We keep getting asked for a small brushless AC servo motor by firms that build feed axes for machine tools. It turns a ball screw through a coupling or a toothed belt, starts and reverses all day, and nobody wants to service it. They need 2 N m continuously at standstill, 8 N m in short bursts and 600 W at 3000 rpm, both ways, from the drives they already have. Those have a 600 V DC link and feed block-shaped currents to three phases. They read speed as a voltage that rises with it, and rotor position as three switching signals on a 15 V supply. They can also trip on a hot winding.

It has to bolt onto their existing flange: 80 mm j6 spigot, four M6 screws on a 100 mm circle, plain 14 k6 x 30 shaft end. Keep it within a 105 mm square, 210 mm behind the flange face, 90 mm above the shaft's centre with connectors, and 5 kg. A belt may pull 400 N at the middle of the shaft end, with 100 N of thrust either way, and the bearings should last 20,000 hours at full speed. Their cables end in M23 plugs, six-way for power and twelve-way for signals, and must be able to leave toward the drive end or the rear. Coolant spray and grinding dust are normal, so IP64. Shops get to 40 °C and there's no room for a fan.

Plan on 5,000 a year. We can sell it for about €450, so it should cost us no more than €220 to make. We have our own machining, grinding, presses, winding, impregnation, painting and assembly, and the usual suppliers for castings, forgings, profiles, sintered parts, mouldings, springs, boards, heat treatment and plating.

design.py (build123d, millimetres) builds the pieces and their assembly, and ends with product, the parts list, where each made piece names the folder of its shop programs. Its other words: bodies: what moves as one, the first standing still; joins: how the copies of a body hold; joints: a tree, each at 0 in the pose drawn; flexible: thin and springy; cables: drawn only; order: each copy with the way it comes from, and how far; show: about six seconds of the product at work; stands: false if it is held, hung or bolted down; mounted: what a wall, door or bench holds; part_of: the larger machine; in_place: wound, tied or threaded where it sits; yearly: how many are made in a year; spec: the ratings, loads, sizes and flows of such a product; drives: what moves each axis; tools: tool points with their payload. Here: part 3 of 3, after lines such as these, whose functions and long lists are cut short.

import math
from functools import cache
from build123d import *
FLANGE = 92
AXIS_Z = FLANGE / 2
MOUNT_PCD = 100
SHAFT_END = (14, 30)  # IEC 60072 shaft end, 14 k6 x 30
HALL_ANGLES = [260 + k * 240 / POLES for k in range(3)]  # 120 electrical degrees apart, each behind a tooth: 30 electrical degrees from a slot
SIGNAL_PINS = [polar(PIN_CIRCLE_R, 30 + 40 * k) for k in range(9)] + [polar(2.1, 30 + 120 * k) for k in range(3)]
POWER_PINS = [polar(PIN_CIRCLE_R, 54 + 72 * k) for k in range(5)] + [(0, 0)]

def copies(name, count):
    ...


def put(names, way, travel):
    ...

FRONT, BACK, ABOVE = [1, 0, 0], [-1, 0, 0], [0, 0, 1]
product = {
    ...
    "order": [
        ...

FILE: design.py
        {"group": "board", "steps": [{"put": ["Hall board-1"]}, put(copies("Hall latch", len(HALL_ANGLES)), FRONT, 10), put(["Harness socket-1", "Tacho socket-1"], BACK, 10)]},
        put("@board", BACK, 15),
        put(copies("Board screw", 3), BACK, 15),
        {"put": ["Tacho plug-1"], "path": [[0, -7, 0], [-15, 0, 0]]},
        {"put": ["Harness plug-1"], "path": [[0, 0, 7], [-15, 0, 0]]},
        # With the shaft driven, the board is trimmed in its slots to the tachogenerator's voltage, then the carrier under its clamps to the motor's
        put(copies("Foot O-ring", 2), ABOVE, 10),
        put(copies("Connector foot", 2), ABOVE, 15),
        put(copies("Foot screw", 8), ABOVE, 20),
        put(copies("Swivel O-ring", 2), ABOVE, 15),
        put(copies("Swivel ring", 2), ABOVE, 15),
        put(["Signal elbow-1", "Signal barrel-1"], ABOVE, 20),
        put(["Power elbow-1", "Power barrel-1"], ABOVE, 40),
        # The leads hang out of the barrels, where their contacts are crimped and latched in the keyed inserts
        put(["Signal insert-1", *copies("Signal pin", len(SIGNAL_PINS))], FRONT, 25),
        put(["Power insert-1", *copies("Power pin", len(POWER_PINS))], FRONT, 25),
        put("Cover gasket-1", BACK, 10),
        put("Rear cover-1", BACK, 15),
        put(copies("Cover screw", 4), BACK, 20),
        put("Red dot-1", ABOVE, 10),
        put("Rating plate-1", [0, 1, 0], 10),
    ],
    "show": [{"move": {"shaft": 1080}, "seconds": 2.5}, {"move": {"shaft": 360}, "seconds": 1.5}, {"move": {"shaft": 450}, "seconds": 0.7},
             {"move": {"shaft": 540}, "seconds": 0.7}, {"move": {"shaft": 0}, "seconds": 1.2}],
    "stands": False,
    "mounted": ["Front shield-1"],
    "part_of": "machine tool feed axis",
    "spec": {
        "size": [220, FLANGE, None],
        "grams": 4400,
        "mates": [["Front shield-1", f"PCD {MOUNT_PCD}"]],
        "volts": 600,
        "watts": 600,
        "ip": 64,
        "loads": [{"on": "Shaft-1", "newtons": 400, "way": [0, 0, -1], "at": [SHAFT_END[1] / 2, 0, AXIS_Z]},
                  {"on": "Shaft-1", "newtons": 100, "way": BACK, "at": [SHAFT_END[1], 0, AXIS_Z]},
                  {"joint": "shaft", "newton_metres": 8}],
    },
}
